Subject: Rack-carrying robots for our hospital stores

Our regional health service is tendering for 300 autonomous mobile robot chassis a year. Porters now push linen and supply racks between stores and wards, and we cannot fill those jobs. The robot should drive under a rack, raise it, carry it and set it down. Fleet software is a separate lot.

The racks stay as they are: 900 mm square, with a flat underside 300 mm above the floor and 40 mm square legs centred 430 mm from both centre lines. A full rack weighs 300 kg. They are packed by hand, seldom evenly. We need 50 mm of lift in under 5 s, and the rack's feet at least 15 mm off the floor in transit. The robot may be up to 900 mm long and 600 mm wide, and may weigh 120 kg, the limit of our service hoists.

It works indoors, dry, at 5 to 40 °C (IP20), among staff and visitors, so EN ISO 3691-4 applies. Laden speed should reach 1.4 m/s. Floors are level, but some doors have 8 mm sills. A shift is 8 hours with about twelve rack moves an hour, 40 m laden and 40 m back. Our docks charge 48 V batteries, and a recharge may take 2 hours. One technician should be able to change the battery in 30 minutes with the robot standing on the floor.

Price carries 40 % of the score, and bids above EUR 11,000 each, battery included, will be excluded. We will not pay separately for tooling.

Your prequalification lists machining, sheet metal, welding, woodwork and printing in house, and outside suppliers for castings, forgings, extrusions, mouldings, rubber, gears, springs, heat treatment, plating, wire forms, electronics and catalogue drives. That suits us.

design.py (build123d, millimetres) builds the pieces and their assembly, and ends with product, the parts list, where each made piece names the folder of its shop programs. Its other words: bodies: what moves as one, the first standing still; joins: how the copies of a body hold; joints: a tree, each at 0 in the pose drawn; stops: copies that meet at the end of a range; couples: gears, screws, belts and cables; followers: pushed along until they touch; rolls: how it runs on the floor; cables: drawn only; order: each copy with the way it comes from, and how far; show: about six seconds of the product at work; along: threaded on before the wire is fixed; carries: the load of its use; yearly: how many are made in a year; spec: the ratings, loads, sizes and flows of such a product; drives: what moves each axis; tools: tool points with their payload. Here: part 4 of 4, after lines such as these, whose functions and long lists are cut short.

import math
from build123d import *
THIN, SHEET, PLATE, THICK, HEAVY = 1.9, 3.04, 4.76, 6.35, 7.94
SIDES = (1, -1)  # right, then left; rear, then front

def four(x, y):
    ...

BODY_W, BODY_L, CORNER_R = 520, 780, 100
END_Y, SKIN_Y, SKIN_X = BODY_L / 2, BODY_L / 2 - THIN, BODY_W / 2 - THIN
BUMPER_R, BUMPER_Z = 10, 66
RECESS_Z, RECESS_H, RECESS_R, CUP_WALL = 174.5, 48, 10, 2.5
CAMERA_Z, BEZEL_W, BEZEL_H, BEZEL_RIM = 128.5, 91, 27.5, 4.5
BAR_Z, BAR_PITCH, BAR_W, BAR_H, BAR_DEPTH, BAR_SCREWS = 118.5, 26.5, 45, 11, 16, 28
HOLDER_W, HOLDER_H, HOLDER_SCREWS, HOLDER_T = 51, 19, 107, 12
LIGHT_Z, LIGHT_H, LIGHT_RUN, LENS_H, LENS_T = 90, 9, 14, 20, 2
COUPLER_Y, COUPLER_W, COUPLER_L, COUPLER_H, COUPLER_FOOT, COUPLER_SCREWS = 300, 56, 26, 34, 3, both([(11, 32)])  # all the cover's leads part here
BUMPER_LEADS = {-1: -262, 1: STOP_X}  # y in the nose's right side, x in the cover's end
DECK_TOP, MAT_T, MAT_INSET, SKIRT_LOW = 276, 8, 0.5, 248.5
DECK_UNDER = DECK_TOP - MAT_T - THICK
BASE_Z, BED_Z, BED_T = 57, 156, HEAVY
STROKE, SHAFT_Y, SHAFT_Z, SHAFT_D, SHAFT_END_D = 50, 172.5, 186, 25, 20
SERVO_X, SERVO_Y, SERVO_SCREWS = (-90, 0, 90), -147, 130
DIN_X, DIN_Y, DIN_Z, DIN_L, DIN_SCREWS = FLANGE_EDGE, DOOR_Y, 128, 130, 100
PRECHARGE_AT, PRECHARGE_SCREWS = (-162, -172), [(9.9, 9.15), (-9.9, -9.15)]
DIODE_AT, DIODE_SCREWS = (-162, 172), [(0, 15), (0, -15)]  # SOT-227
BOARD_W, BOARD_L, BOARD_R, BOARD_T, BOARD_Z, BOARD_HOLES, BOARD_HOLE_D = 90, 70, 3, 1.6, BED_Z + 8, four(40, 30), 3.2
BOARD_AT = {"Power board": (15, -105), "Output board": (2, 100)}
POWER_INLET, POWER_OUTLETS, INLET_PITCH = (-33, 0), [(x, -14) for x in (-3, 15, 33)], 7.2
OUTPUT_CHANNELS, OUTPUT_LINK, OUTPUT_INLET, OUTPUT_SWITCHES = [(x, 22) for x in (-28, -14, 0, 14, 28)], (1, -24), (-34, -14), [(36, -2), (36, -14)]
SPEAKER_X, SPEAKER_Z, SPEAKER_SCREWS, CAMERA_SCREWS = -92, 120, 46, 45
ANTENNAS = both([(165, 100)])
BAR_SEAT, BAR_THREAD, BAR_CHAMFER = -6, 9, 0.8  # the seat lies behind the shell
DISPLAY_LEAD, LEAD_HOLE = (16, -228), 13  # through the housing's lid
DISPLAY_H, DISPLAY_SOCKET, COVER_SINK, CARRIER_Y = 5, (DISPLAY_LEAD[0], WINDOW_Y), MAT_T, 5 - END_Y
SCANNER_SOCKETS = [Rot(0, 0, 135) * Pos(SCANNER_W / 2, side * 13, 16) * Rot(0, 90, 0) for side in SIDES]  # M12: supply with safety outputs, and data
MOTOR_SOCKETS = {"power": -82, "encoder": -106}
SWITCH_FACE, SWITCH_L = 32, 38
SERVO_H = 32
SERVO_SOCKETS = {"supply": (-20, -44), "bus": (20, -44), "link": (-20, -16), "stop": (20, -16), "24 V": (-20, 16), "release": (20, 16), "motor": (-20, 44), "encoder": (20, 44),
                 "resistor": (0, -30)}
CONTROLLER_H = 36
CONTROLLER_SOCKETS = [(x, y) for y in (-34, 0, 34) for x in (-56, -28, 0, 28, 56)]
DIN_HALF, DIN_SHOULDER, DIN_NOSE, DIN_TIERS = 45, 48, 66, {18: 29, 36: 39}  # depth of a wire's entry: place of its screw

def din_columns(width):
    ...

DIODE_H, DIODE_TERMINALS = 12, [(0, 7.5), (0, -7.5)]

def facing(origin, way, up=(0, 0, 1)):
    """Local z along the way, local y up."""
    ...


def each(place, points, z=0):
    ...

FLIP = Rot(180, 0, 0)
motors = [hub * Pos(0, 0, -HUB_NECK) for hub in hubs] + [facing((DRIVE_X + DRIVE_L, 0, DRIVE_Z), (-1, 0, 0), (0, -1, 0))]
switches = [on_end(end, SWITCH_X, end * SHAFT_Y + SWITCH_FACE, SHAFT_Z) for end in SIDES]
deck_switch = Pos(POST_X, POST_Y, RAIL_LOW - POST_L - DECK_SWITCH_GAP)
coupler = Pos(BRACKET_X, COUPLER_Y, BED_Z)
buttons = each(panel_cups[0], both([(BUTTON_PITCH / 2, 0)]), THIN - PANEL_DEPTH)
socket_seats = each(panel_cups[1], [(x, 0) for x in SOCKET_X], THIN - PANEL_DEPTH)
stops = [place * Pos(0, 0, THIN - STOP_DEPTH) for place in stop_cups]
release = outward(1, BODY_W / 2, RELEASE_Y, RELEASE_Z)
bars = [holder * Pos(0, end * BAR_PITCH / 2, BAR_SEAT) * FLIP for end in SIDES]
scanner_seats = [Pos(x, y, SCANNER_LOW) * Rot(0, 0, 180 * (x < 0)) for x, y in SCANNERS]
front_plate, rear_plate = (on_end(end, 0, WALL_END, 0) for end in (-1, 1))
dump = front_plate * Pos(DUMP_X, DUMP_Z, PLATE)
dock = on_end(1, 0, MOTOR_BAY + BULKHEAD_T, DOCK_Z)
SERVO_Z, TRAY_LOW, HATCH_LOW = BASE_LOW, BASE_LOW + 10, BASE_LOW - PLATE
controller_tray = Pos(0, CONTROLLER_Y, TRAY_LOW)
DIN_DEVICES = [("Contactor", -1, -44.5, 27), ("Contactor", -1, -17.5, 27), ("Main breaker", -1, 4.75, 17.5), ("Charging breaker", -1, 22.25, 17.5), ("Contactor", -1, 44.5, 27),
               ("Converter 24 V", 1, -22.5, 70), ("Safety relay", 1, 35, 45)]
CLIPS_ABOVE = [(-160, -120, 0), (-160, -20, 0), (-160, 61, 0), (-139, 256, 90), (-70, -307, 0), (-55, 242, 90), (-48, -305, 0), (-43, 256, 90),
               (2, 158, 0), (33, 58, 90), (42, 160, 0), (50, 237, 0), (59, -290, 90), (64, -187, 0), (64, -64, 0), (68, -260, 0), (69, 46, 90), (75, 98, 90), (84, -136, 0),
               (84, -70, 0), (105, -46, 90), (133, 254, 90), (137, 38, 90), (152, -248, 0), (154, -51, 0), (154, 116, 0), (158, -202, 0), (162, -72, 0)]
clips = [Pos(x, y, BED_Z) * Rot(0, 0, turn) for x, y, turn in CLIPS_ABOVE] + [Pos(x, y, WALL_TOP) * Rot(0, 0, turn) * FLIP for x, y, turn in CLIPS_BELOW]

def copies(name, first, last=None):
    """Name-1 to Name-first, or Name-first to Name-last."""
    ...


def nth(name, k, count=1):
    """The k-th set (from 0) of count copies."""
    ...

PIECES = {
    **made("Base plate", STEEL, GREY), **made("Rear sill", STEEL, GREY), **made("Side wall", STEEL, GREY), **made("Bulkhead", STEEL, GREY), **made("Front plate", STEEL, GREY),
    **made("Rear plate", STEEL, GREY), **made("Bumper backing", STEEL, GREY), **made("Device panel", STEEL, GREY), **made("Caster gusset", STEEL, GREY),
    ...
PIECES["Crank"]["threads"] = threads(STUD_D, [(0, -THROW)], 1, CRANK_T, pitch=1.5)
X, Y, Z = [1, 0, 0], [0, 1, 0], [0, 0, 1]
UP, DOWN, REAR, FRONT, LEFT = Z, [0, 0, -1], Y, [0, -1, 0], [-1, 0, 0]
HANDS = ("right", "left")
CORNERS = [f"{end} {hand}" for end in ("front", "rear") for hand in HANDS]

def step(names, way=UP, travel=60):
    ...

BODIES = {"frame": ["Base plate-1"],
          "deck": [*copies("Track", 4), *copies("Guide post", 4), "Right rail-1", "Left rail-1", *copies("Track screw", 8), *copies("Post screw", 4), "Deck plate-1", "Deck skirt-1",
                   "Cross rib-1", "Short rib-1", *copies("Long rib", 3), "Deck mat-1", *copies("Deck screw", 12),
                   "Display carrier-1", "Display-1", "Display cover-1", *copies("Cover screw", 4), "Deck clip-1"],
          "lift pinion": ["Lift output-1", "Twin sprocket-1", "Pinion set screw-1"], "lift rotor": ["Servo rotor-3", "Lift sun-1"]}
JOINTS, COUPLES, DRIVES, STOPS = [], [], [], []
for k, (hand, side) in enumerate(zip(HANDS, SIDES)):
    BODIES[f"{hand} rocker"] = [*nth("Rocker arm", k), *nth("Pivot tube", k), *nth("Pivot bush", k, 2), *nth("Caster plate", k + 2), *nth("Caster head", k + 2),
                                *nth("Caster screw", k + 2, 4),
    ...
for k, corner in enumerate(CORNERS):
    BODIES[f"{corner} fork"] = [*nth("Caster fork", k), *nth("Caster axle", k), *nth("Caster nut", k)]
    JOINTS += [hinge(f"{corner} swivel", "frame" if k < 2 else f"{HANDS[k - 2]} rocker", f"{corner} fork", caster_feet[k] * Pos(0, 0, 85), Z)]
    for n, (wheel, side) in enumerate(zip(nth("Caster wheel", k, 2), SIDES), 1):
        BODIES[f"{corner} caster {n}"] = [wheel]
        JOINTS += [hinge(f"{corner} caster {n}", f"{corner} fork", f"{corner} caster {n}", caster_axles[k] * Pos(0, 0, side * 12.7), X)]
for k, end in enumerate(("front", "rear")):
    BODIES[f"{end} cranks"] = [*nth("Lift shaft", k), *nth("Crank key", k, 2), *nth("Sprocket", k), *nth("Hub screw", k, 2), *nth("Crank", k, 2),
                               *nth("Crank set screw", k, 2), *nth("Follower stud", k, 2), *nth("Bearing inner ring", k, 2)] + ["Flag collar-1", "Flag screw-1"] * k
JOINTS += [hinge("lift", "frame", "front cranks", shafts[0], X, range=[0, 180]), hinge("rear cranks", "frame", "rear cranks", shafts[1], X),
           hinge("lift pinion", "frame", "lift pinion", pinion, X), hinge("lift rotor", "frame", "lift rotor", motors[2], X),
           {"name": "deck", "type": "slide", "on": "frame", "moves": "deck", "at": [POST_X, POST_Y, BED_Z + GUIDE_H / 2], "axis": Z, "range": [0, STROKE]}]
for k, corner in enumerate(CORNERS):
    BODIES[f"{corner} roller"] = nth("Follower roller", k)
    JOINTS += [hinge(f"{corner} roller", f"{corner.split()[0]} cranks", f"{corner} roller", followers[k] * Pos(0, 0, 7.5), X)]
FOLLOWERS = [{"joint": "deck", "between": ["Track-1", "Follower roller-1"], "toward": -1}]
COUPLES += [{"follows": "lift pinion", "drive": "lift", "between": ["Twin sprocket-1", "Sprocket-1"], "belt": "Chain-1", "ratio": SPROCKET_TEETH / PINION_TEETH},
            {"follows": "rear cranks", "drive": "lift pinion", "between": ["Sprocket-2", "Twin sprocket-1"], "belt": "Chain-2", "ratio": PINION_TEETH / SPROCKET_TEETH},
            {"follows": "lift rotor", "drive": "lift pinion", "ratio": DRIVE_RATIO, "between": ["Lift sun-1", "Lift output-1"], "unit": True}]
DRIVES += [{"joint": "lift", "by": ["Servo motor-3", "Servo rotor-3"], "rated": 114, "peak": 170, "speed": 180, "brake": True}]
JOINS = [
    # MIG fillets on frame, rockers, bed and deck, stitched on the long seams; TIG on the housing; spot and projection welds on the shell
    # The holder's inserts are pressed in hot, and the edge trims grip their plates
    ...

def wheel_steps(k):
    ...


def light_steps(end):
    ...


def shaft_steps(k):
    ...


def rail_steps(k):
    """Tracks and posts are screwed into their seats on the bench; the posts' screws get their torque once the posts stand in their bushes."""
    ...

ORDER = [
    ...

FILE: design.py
    {"group": "lift", "steps": [
        {"put": ["Lift bed-1"]}, step(["Gearbox plate-1"] + copies("Jack lug", 4) + copies("Shell tab", 4)),
        step(copies("Bed trim", 3) + copies("Window trim", 2) + copies("Cable clip", len(CLIPS_ABOVE))),
        step(copies("Cable clip", len(CLIPS_ABOVE) + 1, len(clips)), DOWN),
        step(copies("Jack screw", 2), REAR, 30), step(copies("Jack screw", 3, 4), FRONT, 30), step(copies("Jack nut", 2), REAR, 20), step(copies("Jack nut", 3, 4), FRONT, 20),
        {"group": "gearmotor", "steps": [{"put": ["Lift gearbox-1", "Lift sun-1", "Lift output-1"]}, step(["Servo motor-3", "Servo rotor-3"], X),
                                         step(copies("Motor screw", 9, 12), X, 130)]},
        {"put": ["@gearmotor"], "path": [[48, 0, 0], [0, 0, 90]]}, step(copies("Drive screw", 4), LEFT),
        step("Twin sprocket-1", LEFT), step("Pinion set screw-1", FRONT, 20), step("Switch bracket-1"), step(copies("Switch screw", 2)),
        *shaft_steps(0), *shaft_steps(1), {"put": copies("Chain", 2), "in_place": "threaded"}, step(copies("Block washer", 8)), step(copies("Block screw", 8)),
        step(copies("Chain guard", 2), DOWN), step(copies("Trough screw", 4), DOWN),
        step("Switch nut-2", UP), step("Lift switch-1", REAR, 45), step("Switch nut-1", REAR, 25),
        step("Switch nut-4", UP), step("Lift switch-2", FRONT, 45), step("Switch nut-3", FRONT, 25),
        *[{"group": f"guide {k + 1}", "steps": [{"put": nth("Guide housing", k)}, step(nth("Guide bush", k)), step(nth("Wiper", k))]} for k in range(4)],
        *[step(f"@guide {k + 1}") for k in range(4)], step(copies("Guide screw", 12), UP, 80),
        step(copies("Board post", 8)), step(["Power board-1", "Output board-1"]), step(copies("Board screw", 8)),
        step(["Precharge resistor-1", "Charging diode-1"]), step(copies("Precharge screw", 2) + copies("Diode screw", 2)),
        step(copies("Lid pillar", 4) + copies("Plate pillar", 2) + copies("Tray pillar", 4) + copies("Antenna", 2) + ["Cover socket-1"]), step(copies("Coupler screw", 2))]},
    step("@lift", UP, 100), step(copies("Bed screw", 12)),
    *[{"group": f"scanner {k + 1}", "steps": [{"put": nth("Scanner", k)}, step(nth("Scanner plate", k), DOWN), step(nth("Scanner screw", k, 4), DOWN)]} for k in range(2)],
    step(copies("Scanner spacer", 4)), step("@scanner 1"), step("@scanner 2"), step(copies("Levelling screw", 4)),
    {"group": "nose", "steps": [
        {"put": ["Shell-1"]}, step("Shell bracket-1"), step(copies("Weld stud", 2) + copies("Weld stud", 5, 6), REAR), step("Bumper-1", DOWN), *light_steps(-1),
        step("Camera bezel-1", FRONT), step("Camera window-1", FRONT), step(["Button cup-1", "Stop cup-1"], REAR), step(copies("Cup nut", 2) + copies("Cup nut", 5, 6), REAR),
        step(copies("Push button", 2) + ["Stop button-1"], FRONT), step(copies("Button nut", 2) + ["Stop contacts-1"], REAR), step("Release switch-1", X), step("Button nut-3", LEFT)]},
    step("@nose", FRONT, 160), step("Bracket washer-1"), step("Bracket screw-1"), step("Shell screw-1", X), step("Shell screw-2", LEFT),
    {"group": "tray", "steps": [{"put": ["Slot tray-1"]}, step("Tray plate-1"), step(copies("Plate screw", 2)), step(copies("Plate nut", 2), DOWN)]},
    step("@tray"), step(copies("Tray washer", 4)), step(copies("Tray screw", 4) + copies("Pillar screw", 2)),
    {"group": "housing", "steps": [{"put": ["Housing lid-1"]}, step(copies("Keeper lug", 4), DOWN), step("Housing wall-1"), step("Grommet-1", UP, 10)]},
    step("@housing"), step(copies("Lid screw", 4)),
    *rail_steps(0), *rail_steps(1),
    {"group": "deck", "steps": [{"put": ["Deck plate-1"]}, step("Deck skirt-1", DOWN), step(["Cross rib-1", "Short rib-1"], DOWN), step(copies("Long rib", 3) + ["Display carrier-1"], DOWN),
                                step("Deck clip-1", DOWN), step("Display-1"), step("Display cover-1"), step(copies("Cover screw", 4))]},
    step("@deck"), step("Deck mat-1"), step(copies("Deck screw", 12)),
    # With the keeper screws out, deck, rails, tracks and posts lift off as one and keep their alignment; four more screws free the housing
    step(copies("Keeper screw", 2), X, 130), step(copies("Keeper screw", 3, 4), LEFT, 130),
    # Wheels, pack and cover go on last, and come off first in service, with the main breaker open: six screws free the cover, and four more the pack
    *wheel_steps(0), *wheel_steps(1),
    {"group": "pack", "steps": [{"put": ["Rear plate-1"]}, step("Bumper backing-2", REAR), step("Battery-1", FRONT), step(copies("Battery screw", 4), REAR)]},
    step("@pack", REAR, 340), step(copies("Rear screw", 4), REAR),
    {"group": "cover", "steps": [
        {"put": ["Right cover-1"]}, step("Seam strap-1", FRONT), step("Left cover-1", LEFT), step(copies("Door strap", 2), LEFT), step(copies("Door strap", 3, 4), X), step("Cover bracket-1"),
        step(copies("Weld stud", 3, 4) + copies("Weld stud", 7, 8), FRONT), step("Cover bumper-1", DOWN), *light_steps(1),
        step(["Socket cup-1", "Stop cup-2"], FRONT), step(copies("Cup nut", 3, 4) + copies("Cup nut", 7, 8), FRONT),
        step(["Stop button-2", "Charger socket-1", "Network socket-1"], REAR), step("Stop contacts-2", FRONT), step(copies("Socket screw", 8), REAR),
        {"group": "charging block", "steps": [{"put": ["Bar holder-1"]}, step(copies("Holder insert", 2) + copies("Charging bar", 2), REAR),
                                              step(copies("Bar sleeve", 4), FRONT), step(copies("Bar washer", 4), FRONT), step(copies("Bar screw", 4), FRONT)]},
        step("@charging block", FRONT), step(copies("Holder screw", 2), REAR), step("Cover plug-1"), step(copies("Coupler screw", 3, 4)),
        step("Side door-1", X), step("Side door-2", LEFT), step(copies("Door screw", 4), X), step(copies("Door screw", 5, 8), LEFT)]},
    step("@cover", REAR, 660), step(["Hoist screw-1", "Hoist screw-3", "Shell screw-3"], X), step(["Hoist screw-2", "Hoist screw-4", "Shell screw-4"], LEFT),
]


# ---- Cables
BEND = 3.2  # radius of a cable's corners, in diameters


def cable(d, finish, start, end, *corners, body="frame", riding=0):
    """From terminal to terminal; it starts on that body, and so many of its corners ride with it."""
    points = [start.position, *map(Vector, corners), end.position]
    ways = [(b - a).normalized() for a, b in zip(points, points[1:])]
    along = [(body, points[0], ways[0])]
    for k, (corner, come, go) in enumerate(zip(points[1:], ways, ways[1:])):
        lead, on = BEND * d * math.tan(math.radians(come.get_angle(go)) / 2), body if k < riding else "frame"
        along += [(on, corner - come * lead, come), (on, corner + go * lead, go)]
    along.append(("frame", points[-1], ways[-1]))
    kept = along[:1] + [a for a, b in zip(along[1:], along[2:]) if (a[1] - b[1]).length > 2] + along[-1:]
    return {"d": d, "finish": finish, "through": [[on, [round(v, 2) for v in at], [round(v, 3) for v in way]] for on, at, way in kept]}


def jumper(d, finish, start, end, extra=0):
    """A bow between two terminals that face the same way."""
    return cable(d, finish, start, end, *[(place * Pos(0, 0, BEND * d + 3 + extra)).position for place in (start, end)])


CONTACTOR_2, CONTACTOR_1, BREAKER, CHARGE_BREAKER, CHARGE_CONTACTOR, SUPPLY_24, RELAY = DIN_DEVICES


def terminal(device, tier, column=0):
    """On a rail device: tiers 1 and 2 lie on top, -1 and -2 below, the second toward the door; columns count from the front."""
    _, side, y, width = device
    way = math.copysign(1, tier)
    return facing((side * (DIN_X + list(DIN_TIERS)[abs(tier) - 1]), DIN_Y + y + din_columns(width)[column], DIN_Z + way * (DIN_HALF - 1)), (0, 0, way), Y)


# Every contactor's terminals, as tier and column. The front column is its main pole, with twin clamps above and below.
# The rear column has only the mirror contact and the 24 V coil, whose clamps are brought out above and below.
# The relay's lead has separate cores for both coils and both mirror contacts, and runs on from contactor 1 to contactor 2.
POLE_TOP, POLE_TOP_TWIN, POLE_LOW, POLE_LOW_TWIN, COIL_TOP, COIL_LOW = (1, 0), (2, 0), (-1, 0), (-2, 0), (1, 1), (-1, 1)


def coupler_pin(half, side, column, row):
    """In the left (-1) or right (1) side of the cover's plug (1) or the frame's socket (-1); columns count from where they mate, rows from below."""
    return coupler * facing((side * COUPLER_W / 2, half * (8 + 10 * column), 10 + 9 * row), (side, 0, 0))


def battery_pin(column, row):
    return dock * Pos(11 * (2.5 - column), 5.5 * row, -11) * FLIP


def drive(k, socket, beside=0):
    """Servo drive 0 is the left wheel's, 1 the lift's and 2 the right wheel's."""
    x, y = SERVO_SOCKETS[socket]
    return Pos(SERVO_X[k] + x + beside, SERVO_Y + y, SERVO_Z + SERVO_H + 6)


def motor(k, socket):
    side = (1, -1, 1)[k]
    return motors[k] * Pos(-12 * side, 35, MOTOR_SOCKETS[socket]) * Rot(0, -90 * side, 0)


def port(k):
    return controller_tray * Pos(*CONTROLLER_SOCKETS[k], PLATE + CONTROLLER_H + 6)


def plug(board, at, beside=0):
    return Pos(*BOARD_AT[f"{board} board"], BOARD_Z + BOARD_T) * Pos(at[0], at[1] + beside)


def behind(place, depth):
    return place * Pos(0, 0, -depth) * FLIP


light_leads = [facing((sx * (BODY_W / 2 - CORNER_R - LIGHT_RUN), sy * (SKIN_Y - LENS_T - 2), LIGHT_Z + LIGHT_H / 2), (-sx, 0, 0)) for sx, sy in four(1, 1)]
bar_lugs = [facing((bar * Pos(0, 0, HOLDER_T + BAR_SEAT + 4.5)).position - (BAR_SCREWS / 2 + 4, 0, 0), LEFT) for bar in bars]
scanner_outputs, scanner_plugs = ([seat * socket * Pos(0, 0, 8) for seat in scanner_seats] for socket in SCANNER_SOCKETS)
switch_leads = [place * Pos(0, 0, SWITCH_L) for place in switches]
antenna_leads = [facing((x, y - 8, BED_Z + 4), FRONT) for x, y in ANTENNAS]
stop_leads = [behind(place, CUP_WALL + 34) for place in stops]
camera_plug = front_plate * Pos(45, CAMERA_Z, PLATE + 12) * Rot(0, 90, 0)
speaker_lead = front_plate * Pos(SPEAKER_X, SPEAKER_Z - 18, PLATE + 7) * Rot(90, 0, 0)
display_lead = behind(Pos(*DISPLAY_SOCKET, DECK_UNDER), PLATE)
dump_lead = facing((dump * Pos(-46, 10, 12)).position, LEFT)
precharge_leads = [facing((PRECHARGE_AT[0], PRECHARGE_AT[1] + end * 24, BED_Z + 8), (0, end, 0)) for end in SIDES]
anode, cathode = each(Pos(*DIODE_AT, BED_Z), DIODE_TERMINALS, DIODE_H)
charger_pins = [behind(socket_seats[0] * Pos(side * 5.3, 0), 20) for side in SIDES]
bumper_leads = facing((BODY_W / 2, BUMPER_LEADS[-1], BUMPER_Z), LEFT), facing((BUMPER_LEADS[1], END_Y, BUMPER_Z), FRONT)
coupler_lights = [coupler * facing((side * 22, -COUPLER_L, 19), FRONT) for side in SIDES]
PLUS, MINUS, POWER, FEEDBACK, SIGNAL, SAFETY = "red rubber", "black rubber", "orange rubber", "green rubber", "grey rubber", "yellow rubber"

# Rails
#   48 V pack: LiFePO4, 20 Ah, 54.8 V when full, 40 A (75 A for seconds), behind its own protection board and the 40 A main breaker, which also isolates it; 6 mm2 cores.
#   48 V bus: from the breaker through two contactors in series to the power board, with a 20 A fuse and 2 x 2.5 mm2 for each servo drive.
#     Contactor 1 closes first, and charges the bus's 3 mF through 22 ohm with 2.5 A at most; contactor 2 bridges the resistor 0.5 s later.
#     When the pack takes no charge, the right drive's chopper holds the bus at 57 V: 650 W into the 5 ohm resistor, 500 J a stop.
#   24 V, 4.2 A from the converter, which hangs on the breaker by 6 mm2 and is fused at its input. It stays on during a stop, and feeds 3.55 A:
#     controller with camera, display and speaker 0.9, output board 0.5, safety relay with both coils 0.4, scanners 0.35, the drives' logic 0.5, three brakes 0.9.
#   Charging bars, 30 A: dead until the charging contactor closes.
#   Rear socket, 20 A on 2.5 mm2: through a diode, which keeps its pins dead, and the 20 A charging breaker.
# Drivers and inputs
#   Wheel and lift motors, 10 A and 30 A at peak: a servo drive each (12 A, 36 A).
#   Brakes, 24 V 0.3 A: the drive's brake output, in the motor's orange cable. Encoders: the drive's feedback input, by the green cable.
#     Each wheel encoder's two channels are looped through at that plug, and a second green lead takes them to a speed input of the safety relay.
#   Release switch: a key, and only an input of the safety relay. A safe output of the relay feeds the release inputs of both wheel drives, so that the robot can be pushed:
#     for 60 s after a turn of the key, with the contactors open, and only while stop buttons and bumpers are clear and the wheels run under 0.5 m/s. It bars a reset meanwhile.
#     Driving ends at 10 % of charge, which is kept for it; with a flat pack it works from the hand charger.
#   Servo drives and pack: the controller's two CAN buses.
#   The scanners' OSSD pairs, stop buttons, both bumpers, deck switch and reset button: the safety relay. It starts the drives' stop ramp of 1.0 m/s2 (15 N m a wheel)
#     and watches it on the wheel speeds. Once the wheels stand, after 1.8 s at most, it opens both contactors and the safe torque off, and the spring brakes close;
#     it does so at once if a wheel runs 0.1 m/s over the ramp. It reads the contactors' mirror contacts before each reset.
#     It picks the scanners' protective field by the wheel speeds: 1900 long at 1.57 m/s. A stop takes 240 of reaction and 1230 on the ramp;
#     after a drive's fault, 550 until the brakes hold and 1070 at a friction of 0.5. Reversing and docking are held to 0.3 m/s, in fields that fit between a rack's legs.
#     On slopes the speed is 1.0 m/s and the ramps are 0.5 m/s2, in the same long field. The fields for laden travel have the cut-outs for the rack's legs.
#   Corner lights, charging contactor and lift switches: the output board, linked to the controller.
#   The scanners' data, camera, display, speaker, antennas and network socket: ports of the controller. The start button wakes the pack.
# No cable passes through a chain's loop. The display's lead lies in a loop on the housing's lid, which opens as the deck rises.
# A cable with several cores is one line. Those to the drive hatch are laced to it in one loom, whose 120 of spare length folds flat over the controller
# Every lead of the cover ends in its plug, and parts from the frame as the cover slides off.
# Cables that run side by side are tied to the one in the clips; ties, lugs and loose plugs are not drawn
CABLES = [
    # Pack, breaker, contactors and bus
    cable(5, PLUS, battery_pin(1, 1), terminal(BREAKER, 1),
          (-16, 12, 106), (-16, 12, 142), (-118, 12, 142), (-128, 12, 162), (-160, 12, 162), (-160, -8, 162), (-160, -14, 160), (-160, -140, 160), (-160, -140, 192),
          (-204, -140, 192)),
    jumper(5, PLUS, terminal(BREAKER, -2), terminal(CONTACTOR_1, *POLE_LOW)),
    jumper(5, PLUS, terminal(CONTACTOR_1, *POLE_TOP_TWIN), terminal(CONTACTOR_2, *POLE_TOP)),
    cable(5, PLUS, terminal(CONTACTOR_2, *POLE_LOW), plug("Power", POWER_INLET, INLET_PITCH / 2),
          (-203, -196, 62), (-168, -176, 62), (-160, -176, 90), (-130, -176, 90), (-124, -204, 88), (-18, -204, 88), (-18, -204, 222), (-18, -102, 222)),
    cable(5, MINUS, battery_pin(2, 1), plug("Power", POWER_INLET, -INLET_PITCH / 2),
          (-6, -60, 106), (-6, -60, 142), (72, -60, 142), (72, -108, 142), (72, -108, 212), (-18, -108, 212)),
    cable(6, MINUS, plug("Power", POWER_OUTLETS[0]), drive(0, "supply"),
          (12, -120, 216), (12, -212, 216), (12, -212, 180), (-18, -212, 172), (-18, -212, 116), (-66, -212, 116), (-78, -192, 116), (-110, -192, 116)),
    cable(6, MINUS, plug("Power", POWER_OUTLETS[1]), drive(1, "supply"),
          (30, -120, 220), (-12, -120, 220), (-12, -202, 220), (-12, -202, 136), (-12, -192, 124), (-12, -192, 110), (-20, -192, 98)),
    cable(6, MINUS, plug("Power", POWER_OUTLETS[2]), drive(2, "supply"), (48, -120, 216), (48, -202, 216), (48, -202, 144), (70, -202, 132), (70, -202, 112), (70, -192, 100)),
    cable(3, PLUS, terminal(CONTACTOR_2, *POLE_TOP_TWIN), precharge_leads[1], (-221, -196, 184), (-204, -208, 184), (-162, -208, 184), (-162, -208, 164)),
    cable(3, PLUS, precharge_leads[0], terminal(CONTACTOR_2, *POLE_LOW_TWIN),
          (-162, -138, 164), (-184, -138, 164), (-184, -216, 164), (-220, -216, 164), (-220, -216, 74), (-220, -196, 74)),
    cable(5, POWER, dump_lead, drive(2, "resistor"),
          (22, -370, 98), (14, -370, 94), (-12, -370, 94), (-12, -344, 94), (-12, -334, 112), (-12, -306, 112), (-12, -298, 108), (-12, -232, 108), (90, -232, 108),
          (90, -176, 108)),
    # Charging
    cable(5, MINUS, bar_lugs[1], coupler_pin(1, -1, 0, 0), (-110, 372, 105), (-110, 364, 154), (-110, 308, 166)),
    cable(5, MINUS, coupler_pin(-1, -1, 0, 0), battery_pin(1, -1),
          (-136, 292, 166), (-136, 292, 116), (-136, 138, 116), (-136, 128, 108), (-136, 112, 108), (-122, 102, 108),
          (-122, 42, 108), (-122, 38, 138), (-122, 6, 138), (-16, 6, 138), (-16, 6, 94)),
    cable(4, MINUS, charger_pins[1], coupler_pin(1, -1, 1, 1), (-42, 318, 175)),
    cable(4, MINUS, coupler_pin(-1, 1, 1, 0), battery_pin(2, -1),
          (70, 282, 166), (90, 270, 150), (136, 270, 150), (136, 270, 116), (136, 114, 116), (136, 106, 102),
          (136, 68, 102), (126, 60, 102), (126, 38, 102), (96, 38, 102), (88, 38, 94), (24, 38, 94), (16, 22, 94), (-6, 22, 94)),
    cable(5, PLUS, bar_lugs[0], coupler_pin(1, -1, 1, 0), (-68, 372, 132), (-68, 352, 166), (-68, 318, 166)),
    cable(5, PLUS, coupler_pin(-1, -1, 1, 0), terminal(CHARGE_CONTACTOR, *POLE_TOP),
          (-136, 282, 166), (-136, 282, 126), (-136, 112, 126), (-136, 102, 108), (-136, 66, 108), (-128, 56, 108),
          (-128, 34, 108), (-128, 24, 124), (-128, -30, 124), (-128, -38, 120), (-128, -62, 120), (-158, -62, 120), (-168, -62, 138), (-204, -62, 138), (-204, -62, 194),
          (-204, -107, 194)),
    jumper(5, PLUS, terminal(CHARGE_CONTACTOR, *POLE_LOW), terminal(BREAKER, -1)),
    cable(4, PLUS, charger_pins[0], coupler_pin(1, -1, 0, 1), (-52, 308, 175)),
    cable(4, PLUS, coupler_pin(-1, -1, 1, 1), anode, (-28, 282, 175), (-48, 268, 175), (-70, 268, 154), (-162, 268, 154), (-162, 268, 182), (-162, 180, 182)),
    cable(4, PLUS, cathode, terminal(CHARGE_BREAKER, 2),
          (-162, 164, 182), (-162, 138, 182), (-162, 134, 160), (-162, 116, 160), (-154, 108, 160), (-154, 92, 160), (-160, 84, 160), (-160, 4, 160), (-180, -2, 160),
          (-180, -122, 160), (-180, -122, 188), (-220, -122, 188)),
    cable(4, PLUS, terminal(CHARGE_BREAKER, -2), terminal(CHARGE_CONTACTOR, *POLE_LOW_TWIN), (-221, -123, 73), (-248, -133, 62), (-248, -97, 62), (-221, -107, 73)),
    # Motors with their brakes, and encoders
    cable(6, POWER, motor(0, "power"), drive(2, "motor"), (76, -22, 110), (73, -48, 124), (70, -103, 124), body="right rocker"),
    cable(5, FEEDBACK, motor(0, "encoder"), drive(2, "encoder"), (52, -20, 110), (52, -103, 134), (110, -103, 134), body="right rocker"),
    cable(6, POWER, motor(1, "power"), drive(0, "motor"), (-76, -22, 110), (-80, -56, 124), (-110, -103, 124), body="left rocker"),
    cable(5, FEEDBACK, motor(1, "encoder"), drive(0, "encoder"), (-52, -22, 110), (-54, -52, 122), (-70, -103, 122), body="left rocker"),
    cable(6, POWER, motor(2, "power"), drive(1, "motor"),
          (112, -36, 220), (72, -36, 220), (72, -36, 162), (-34, -36, 162), (-34, -104, 162), (-34, -104, 118), (-20, -104, 106)),
    cable(5, FEEDBACK, motor(2, "encoder"), drive(1, "encoder"),
          (136, -36, 226), (84, -36, 226), (84, -108, 226), (84, -108, 142), (20, -108, 142), (20, -108, 108), (20, -104, 100)),
    # 24 V and brake release
    cable(5, MINUS, battery_pin(4, 1), terminal(SUPPLY_24, -1, 5),
          (16, -38, 106), (68, -38, 106), (72, -68, 106), (152, -68, 106), (152, -68, 62), (152, -138, 62), (204, -138, 62)),
    cable(5, PLUS, terminal(CONTACTOR_1, *POLE_LOW_TWIN), terminal(SUPPLY_24, -1),
          (-221, -169, 61), (-168, -164, 61), (-164, -162, 90), (-140, -162, 90), (-130, -142, 90), (130, -142, 90), (140, -164, 90), (164, -164, 90),
          (168, -164, 62), (204, -164, 62), (204, -196, 62)),
    cable(4, MINUS, terminal(SUPPLY_24, 1), port(14),
          (204, -196, 188), (204, -224, 188), (204, -224, 160), (152, -224, 160), (152, -274, 160), (114, -274, 160), (114, -274, 128), (86, -274, 128), (82, -252, 128),
          (56, -252, 128)),
    cable(4, MINUS, terminal(SUPPLY_24, 1, 4), plug("Output", OUTPUT_INLET),
          (204, -150, 186), (154, -150, 186), (154, -68, 186), (154, -66, 160), (154, 38, 160), (52, 38, 160), (46, 58, 160), (-32, 58, 160), (-32, 58, 198), (-32, 86, 198)),
    jumper(4, MINUS, terminal(SUPPLY_24, -2, 4), terminal(RELAY, -2, 1)),
    cable(4, MINUS, terminal(SUPPLY_24, -1, 4), drive(2, "24 V", 5),
          (203, -150, 70), (176, -150, 70), (172, -86, 70), (172, -86, 114), (96, -86, 114), (96, -120, 114), (75, -131, 114)),
    cable(4, MINUS, drive(2, "24 V", -5), drive(1, "24 V", 5), (64, -132, 106), (-16, -132, 106)),
    cable(4, MINUS, drive(1, "24 V", -5), drive(0, "24 V", 5), (-24, -132, 106), (-104, -132, 106)),
    cable(3, SAFETY, terminal(RELAY, -2, 2), drive(2, "release", 5), (221, -104, 65), (164, -100, 65), (164, -100, 108), (134, -100, 108), (134, -131, 108), (115, -131, 108)),
    cable(3, SAFETY, drive(2, "release", -5), drive(0, "release"), (104, -132, 104), (104, -112, 104), (-70, -112, 104), (-70, -132, 104)),
    # Stop circuit
    cable(5, SAFETY, scanner_outputs[0], terminal(RELAY, 1),
          (159, -288, 186), (130, -288, 186), (130, -256, 186), (158, -252, 186), (158, -224, 186), (158, -218, 160), (158, -126, 160), (158, -126, 192), (204, -126, 192)),
    cable(5, SAFETY, scanner_outputs[1], terminal(RELAY, 1, 3),
          (-159, 288, 186), (-100, 288, 186), (-100, 256, 186), (-84, 256, 160), (50, 256, 160), (50, 46, 160), (162, 46, 160), (162, -94, 160),
          (162, -94, 192), (204, -94, 192)),
    cable(4, SAFETY, stop_leads[0], terminal(RELAY, 2),
          (88, -322, 174), (88, -314, 160), (88, -290, 160), (114, -288, 160), (114, -262, 160), (144, -262, 160), (146, -262, 186), (180, -262, 186), (180, -156, 186),
          (220, -156, 186), (220, -126, 186)),
    cable(4, SAFETY, stop_leads[1], coupler_pin(1, 1, 0, 1), (87, 308, 175)),
    cable(3, SAFETY, bumper_leads[1], coupler_pin(1, 1, 1, 0), (87, 372, 66), (87, 372, 120), (66, 362, 140), (66, 360, 166), (66, 318, 166)),
    cable(4, SAFETY, coupler_pin(-1, 1, 1, 1), terminal(RELAY, 2, 3),
          (110, 282, 175), (110, 254, 160), (154, 254, 160), (154, 90, 160), (162, 82, 160), (162, 42, 160), (180, 36, 160),
          (180, -66, 160), (220, -66, 160), (220, -66, 188), (220, -94, 188)),
    cable(4, SAFETY, terminal(RELAY, -1), terminal(CONTACTOR_1, *COIL_LOW),
          (204, -126, 60), (158, -126, 60), (158, -92, 60), (158, -92, 90), (-162, -92, 90), (-162, -92, 60), (-162, -126, 60), (-203, -156, 60)),
    jumper(3, SAFETY, terminal(CONTACTOR_1, *COIL_TOP), terminal(CONTACTOR_2, *COIL_TOP)),
    cable(3, SAFETY, terminal(RELAY, -1, 1), drive(2, "stop", 5),
          (203, -116, 65), (164, -108, 65), (164, -108, 100), (136, -108, 100), (136, -163, 102), (115, -163, 102)),
    cable(3, SAFETY, drive(2, "stop", -5), drive(1, "stop", 5), (104, -164, 102), (104, -188, 102), (24, -188, 102), (24, -164, 102)),
    cable(3, SAFETY, drive(1, "stop", -5), drive(0, "stop", 5), (16, -164, 102), (16, -184, 102), (-64, -184, 102), (-64, -164, 102)),
    cable(3, SAFETY, behind(release, 28), terminal(RELAY, 2, 1), (218, -270, 126), (234, -214, 126), (234, -214, 188), (234, -130, 188), (221, -116, 188)),
    cable(3, SAFETY, bumper_leads[0], terminal(RELAY, -2, 3), (243, -262, 66), (241, -206, 61), (241, -93, 61), (221, -93, 61)),
    cable(3, SAFETY, behind(deck_switch, SWITCH_L), terminal(RELAY, -1, 3),
          (126, 78, 66), (130, 53, 66), (130, 52, 130), (130, -62, 130), (130, -62, 106), (178, -62, 106), (178, -96, 106), (178, -98, 72), (203, -93, 72)),
    cable(3, SAFETY, behind(buttons[0], 28), terminal(RELAY, 1, 1),
          (-48, -320, 174), (-48, -314, 160), (-48, -290, 160), (78, -290, 160), (80, -272, 160), (108, -272, 160), (112, -256, 160), (144, -256, 160), (150, -256, 164),
          (180, -256, 164), (180, -222, 164), (180, -216, 160), (180, -116, 160), (180, -116, 188), (204, -116, 188)),
    cable(3, SIGNAL, terminal(RELAY, -1, 2), port(9), (204, -104, 72), (178, -104, 72), (178, -104, 120), (136, -104, 120), (136, -284, 120), (56, -284, 120)),
    # Wheel speeds
    cable(4, FEEDBACK, drive(0, "encoder", 6), terminal(RELAY, 1, 2),
          (-64, -103, 104), (-40, -74, 104), (158, -74, 104), (158, -72, 136), (207, -72, 136), (207, -72, 190), (204, -104, 190)),
    cable(4, FEEDBACK, drive(2, "encoder", 6), terminal(RELAY, 2, 2),
          (116, -103, 104), (136, -82, 104), (164, -78, 104), (164, -76, 136), (213, -76, 136), (213, -76, 194), (221, -104, 194)),
    # Buses
    cable(4, SIGNAL, battery_pin(3, 1), port(12), (6, -20, 106), (0, -28, 106), (0, -66, 106), (0, -66, 144), (0, -252, 144)),
    cable(3, SIGNAL, behind(buttons[1], 28), battery_pin(3, -1),
          (-90, -326, 174), (-90, -326, 144), (-90, -252, 144), (-48, -252, 144), (-48, -54, 144), (6, -54, 144), (6, -54, 100), (6, 26, 100), (6, 32, 94)),
    cable(5, SIGNAL, plug("Output", OUTPUT_LINK), port(11),
          (4, 76, 222), (36, 76, 222), (36, -44, 222), (-42, -44, 222), (-42, -44, 162), (-42, -100, 162), (-42, -110, 142), (-42, -186, 142), (-28, -196, 142),
          (-28, -216, 142), (-28, -226, 126), (-28, -252, 126)),
    cable(4, SIGNAL, port(10), drive(0, "link"), (-56, -252, 124), (-56, -164, 124), (-110, -164, 124)),
    cable(4, SIGNAL, drive(0, "bus"), drive(1, "link"), (-70, -192, 106), (-70, -164, 106), (-20, -164, 106)),
    cable(4, SIGNAL, drive(1, "bus"), drive(2, "link"), (20, -192, 106), (20, -164, 106), (70, -164, 106)),
    # Output board
    cable(3, SIGNAL, light_leads[0], coupler_pin(1, 1, 1, 2), (134, 384, 94), (134, 366, 154), (120, 318, 184)),
    cable(3, SIGNAL, coupler_lights[0], plug("Output", OUTPUT_CHANNELS[3]), (41, 250, 175), (42, 238, 160), (42, 142, 160), (16, 142, 160), (16, 142, 194), (16, 122, 194)),
    cable(3, SIGNAL, light_leads[1], plug("Output", OUTPUT_CHANNELS[4]),
          (136, -384, 94), (136, -364, 94), (136, -364, 150), (136, -346, 150), (136, -342, 134), (136, -94, 134), (84, -94, 134), (84, -94, 160), (84, -46, 160),
          (42, -46, 160), (42, -46, 222), (42, 122, 222), (42, 122, 196), (30, 122, 190)),
    cable(3, SIGNAL, light_leads[2], coupler_pin(1, -1, 0, 2), (-134, 384, 94), (-134, 366, 154), (-120, 308, 184)),
    cable(3, SIGNAL, coupler_lights[1], plug("Output", OUTPUT_CHANNELS[2]), (-3, 250, 175), (2, 238, 160), (2, 142, 160), (2, 142, 194), (2, 122, 194)),
    cable(3, SIGNAL, light_leads[3], plug("Output", OUTPUT_CHANNELS[1]),
          (-136, -384, 94), (-136, -362, 94), (-136, -362, 148), (-70, -362, 148), (-70, -328, 148), (-70, -322, 160), (-70, -242, 160), (64, -242, 160), (64, -50, 160),
          (40, -50, 160), (40, -50, 226), (40, 122, 226), (-12, 122, 226)),
    cable(3, SIGNAL, terminal(CHARGE_CONTACTOR, *COIL_TOP), plug("Output", OUTPUT_CHANNELS[0]),
          (-203, -94, 186), (-180, -94, 186), (-180, -94, 166), (-180, -2, 166), (-180, 4, 160), (-180, 196, 160), (-152, 196, 160), (-152, 256, 160), (-108, 256, 160),
          (-98, 242, 160), (-26, 242, 160), (-26, 142, 160), (-26, 142, 194), (-26, 122, 194)),
    cable(3, SIGNAL, switch_leads[0], plug("Output", OUTPUT_SWITCHES[0]),
          (70, 254, 186), (70, 254, 160), (70, 230, 160), (88, 228, 160), (88, 98, 160), (58, 98, 160), (58, 98, 194), (38, 98, 194)),
    cable(3, SIGNAL, switch_leads[1], plug("Output", OUTPUT_SWITCHES[1]), (70, 86, 186), (70, 86, 206), (38, 86, 206)),
    # Sensors and fittings
    cable(5, SIGNAL, scanner_plugs[0], port(4), (175, -268, 186), (130, -268, 186), (130, -268, 144), (56, -268, 144), (56, -320, 144)),

    cable(5, SIGNAL, scanner_plugs[1], port(5),
          (-175, 268, 186), (-162, 268, 186), (-156, 270, 186), (-136, 270, 186), (-136, 270, 166), (-136, 274, 158), (-136, 274, 134), (-136, 150, 134), (-118, 140, 134),
          (-118, 114, 134), (-118, 110, 104), (-118, 34, 104), (-118, 28, 130), (-118, -58, 130), (-108, -68, 130), (-108, -102, 130), (-136, -106, 130), (-136, -284, 130),
          (-56, -284, 130)),
    cable(5, SIGNAL, behind(socket_seats[1], 20), coupler_pin(1, -1, 1, 2), (-90, 344, 174), (-90, 318, 184)),
    cable(5, SIGNAL, coupler_pin(-1, 1, 0, 0), port(6),
          (130, 292, 166), (130, 292, 128), (130, 266, 128), (136, 256, 128), (136, 110, 128), (136, 100, 108),
          (136, 74, 108), (124, 64, 108), (124, 30, 108), (124, 22, 132), (124, -56, 132), (96, -60, 132), (96, -82, 132), (96, -92, 144), (96, -242, 144), (8, -242, 144),
          (-2, -242, 128), (-28, -242, 128), (-28, -284, 128)),
    cable(4, SIGNAL, camera_plug, port(3), (64, -370, 128), (64, -348, 128), (56, -340, 128), (56, -320, 128), (28, -320, 128)),
    cable(3, SIGNAL, speaker_lead, port(0), (-92, -364, 92), (-36, -364, 92), (-36, -340, 92), (-56, -340, 92), (-56, -340, 120), (-56, -320, 120)),
    cable(3, MINUS, display_lead, port(13),
          (*DISPLAY_SOCKET, 245), (16, -250, 245), (16, -232, 256), (16, -150, 256), (60, -150, 250), (60, -228, 244), (*DISPLAY_LEAD, 244), (16, -228, 138), (16, -252, 138),
          (16, -252, 122), (28, -252, 116), body="deck", riding=3),
    cable(3, MINUS, antenna_leads[0], port(8),
          (164, 86, 160), (164, 80, 166), (164, 38, 166), (154, 32, 166), (154, -46, 166), (140, -46, 166), (134, -46, 160), (92, -46, 160), (92, -116, 160), (84, -122, 160),
          (84, -230, 160), (68, -234, 160), (68, -282, 160), (28, -282, 160), (28, -282, 122), (28, -284, 116)),
    cable(3, MINUS, antenna_leads[1], port(1),
          (-164, 80, 160), (-164, 74, 168), (-164, 6, 168), (-126, 6, 168), (-126, 6, 144), (-90, 6, 144), (-90, -32, 144), (-90, -38, 132), (-90, -54, 132), (-98, -62, 144),
          (-98, -246, 144), (-54, -246, 144), (-48, -246, 134), (-28, -246, 134), (-28, -320, 134)),
]
product = {
    "name": "Jacking mobile robot chassis, 300 kg", "yearly": 300, "pieces": PIECES, "bodies": BODIES, "joins": JOINS, "joints": JOINTS,
    "stops": STOPS, "followers": FOLLOWERS, "couples": COUPLES, "drives": DRIVES, "order": ORDER, "cables": CABLES,
    "rolls": {"along": FRONT, "wheels": [[f"{hand} wheel", f"Tyre-{k + 1}"] for k, hand in enumerate(HANDS)]
              + [[f"{corner} caster {n + 1}", f"Caster wheel-{2 * k + n + 1}"] for k, corner in enumerate(CORNERS) for n in range(2)]},
    "tools": [{"on": "Deck mat-1", "at": [0, 0, DECK_TOP], "payload_kg": 300}],
    "carries": [{"on": ["Deck mat-1"], "newtons": 2943}],
    "show": [{"move": {"roll": -250}, "seconds": 1.2}, {"move": {"lift": 180}, "seconds": 1.5},
             {"move": {"front right swivel": 180, "front left swivel": -180}, "seconds": 0.5}, {"move": {"roll": 450}, "seconds": 1.8}, {"move": {"lift": 0}, "seconds": 1.5}],
    "spec": {"size": [BODY_L + 2 * BUMPER_R, BODY_W + 2 * BUMPER_R, DECK_TOP], "grams": 106000, "volts": 48, "run_hours": 8, "ip": 20,
             "work": [{"drive": "lift", "by": "motor", "out": "deck", "travel": STROKE, "newtons": 2943, "rated": 114000}]},
}
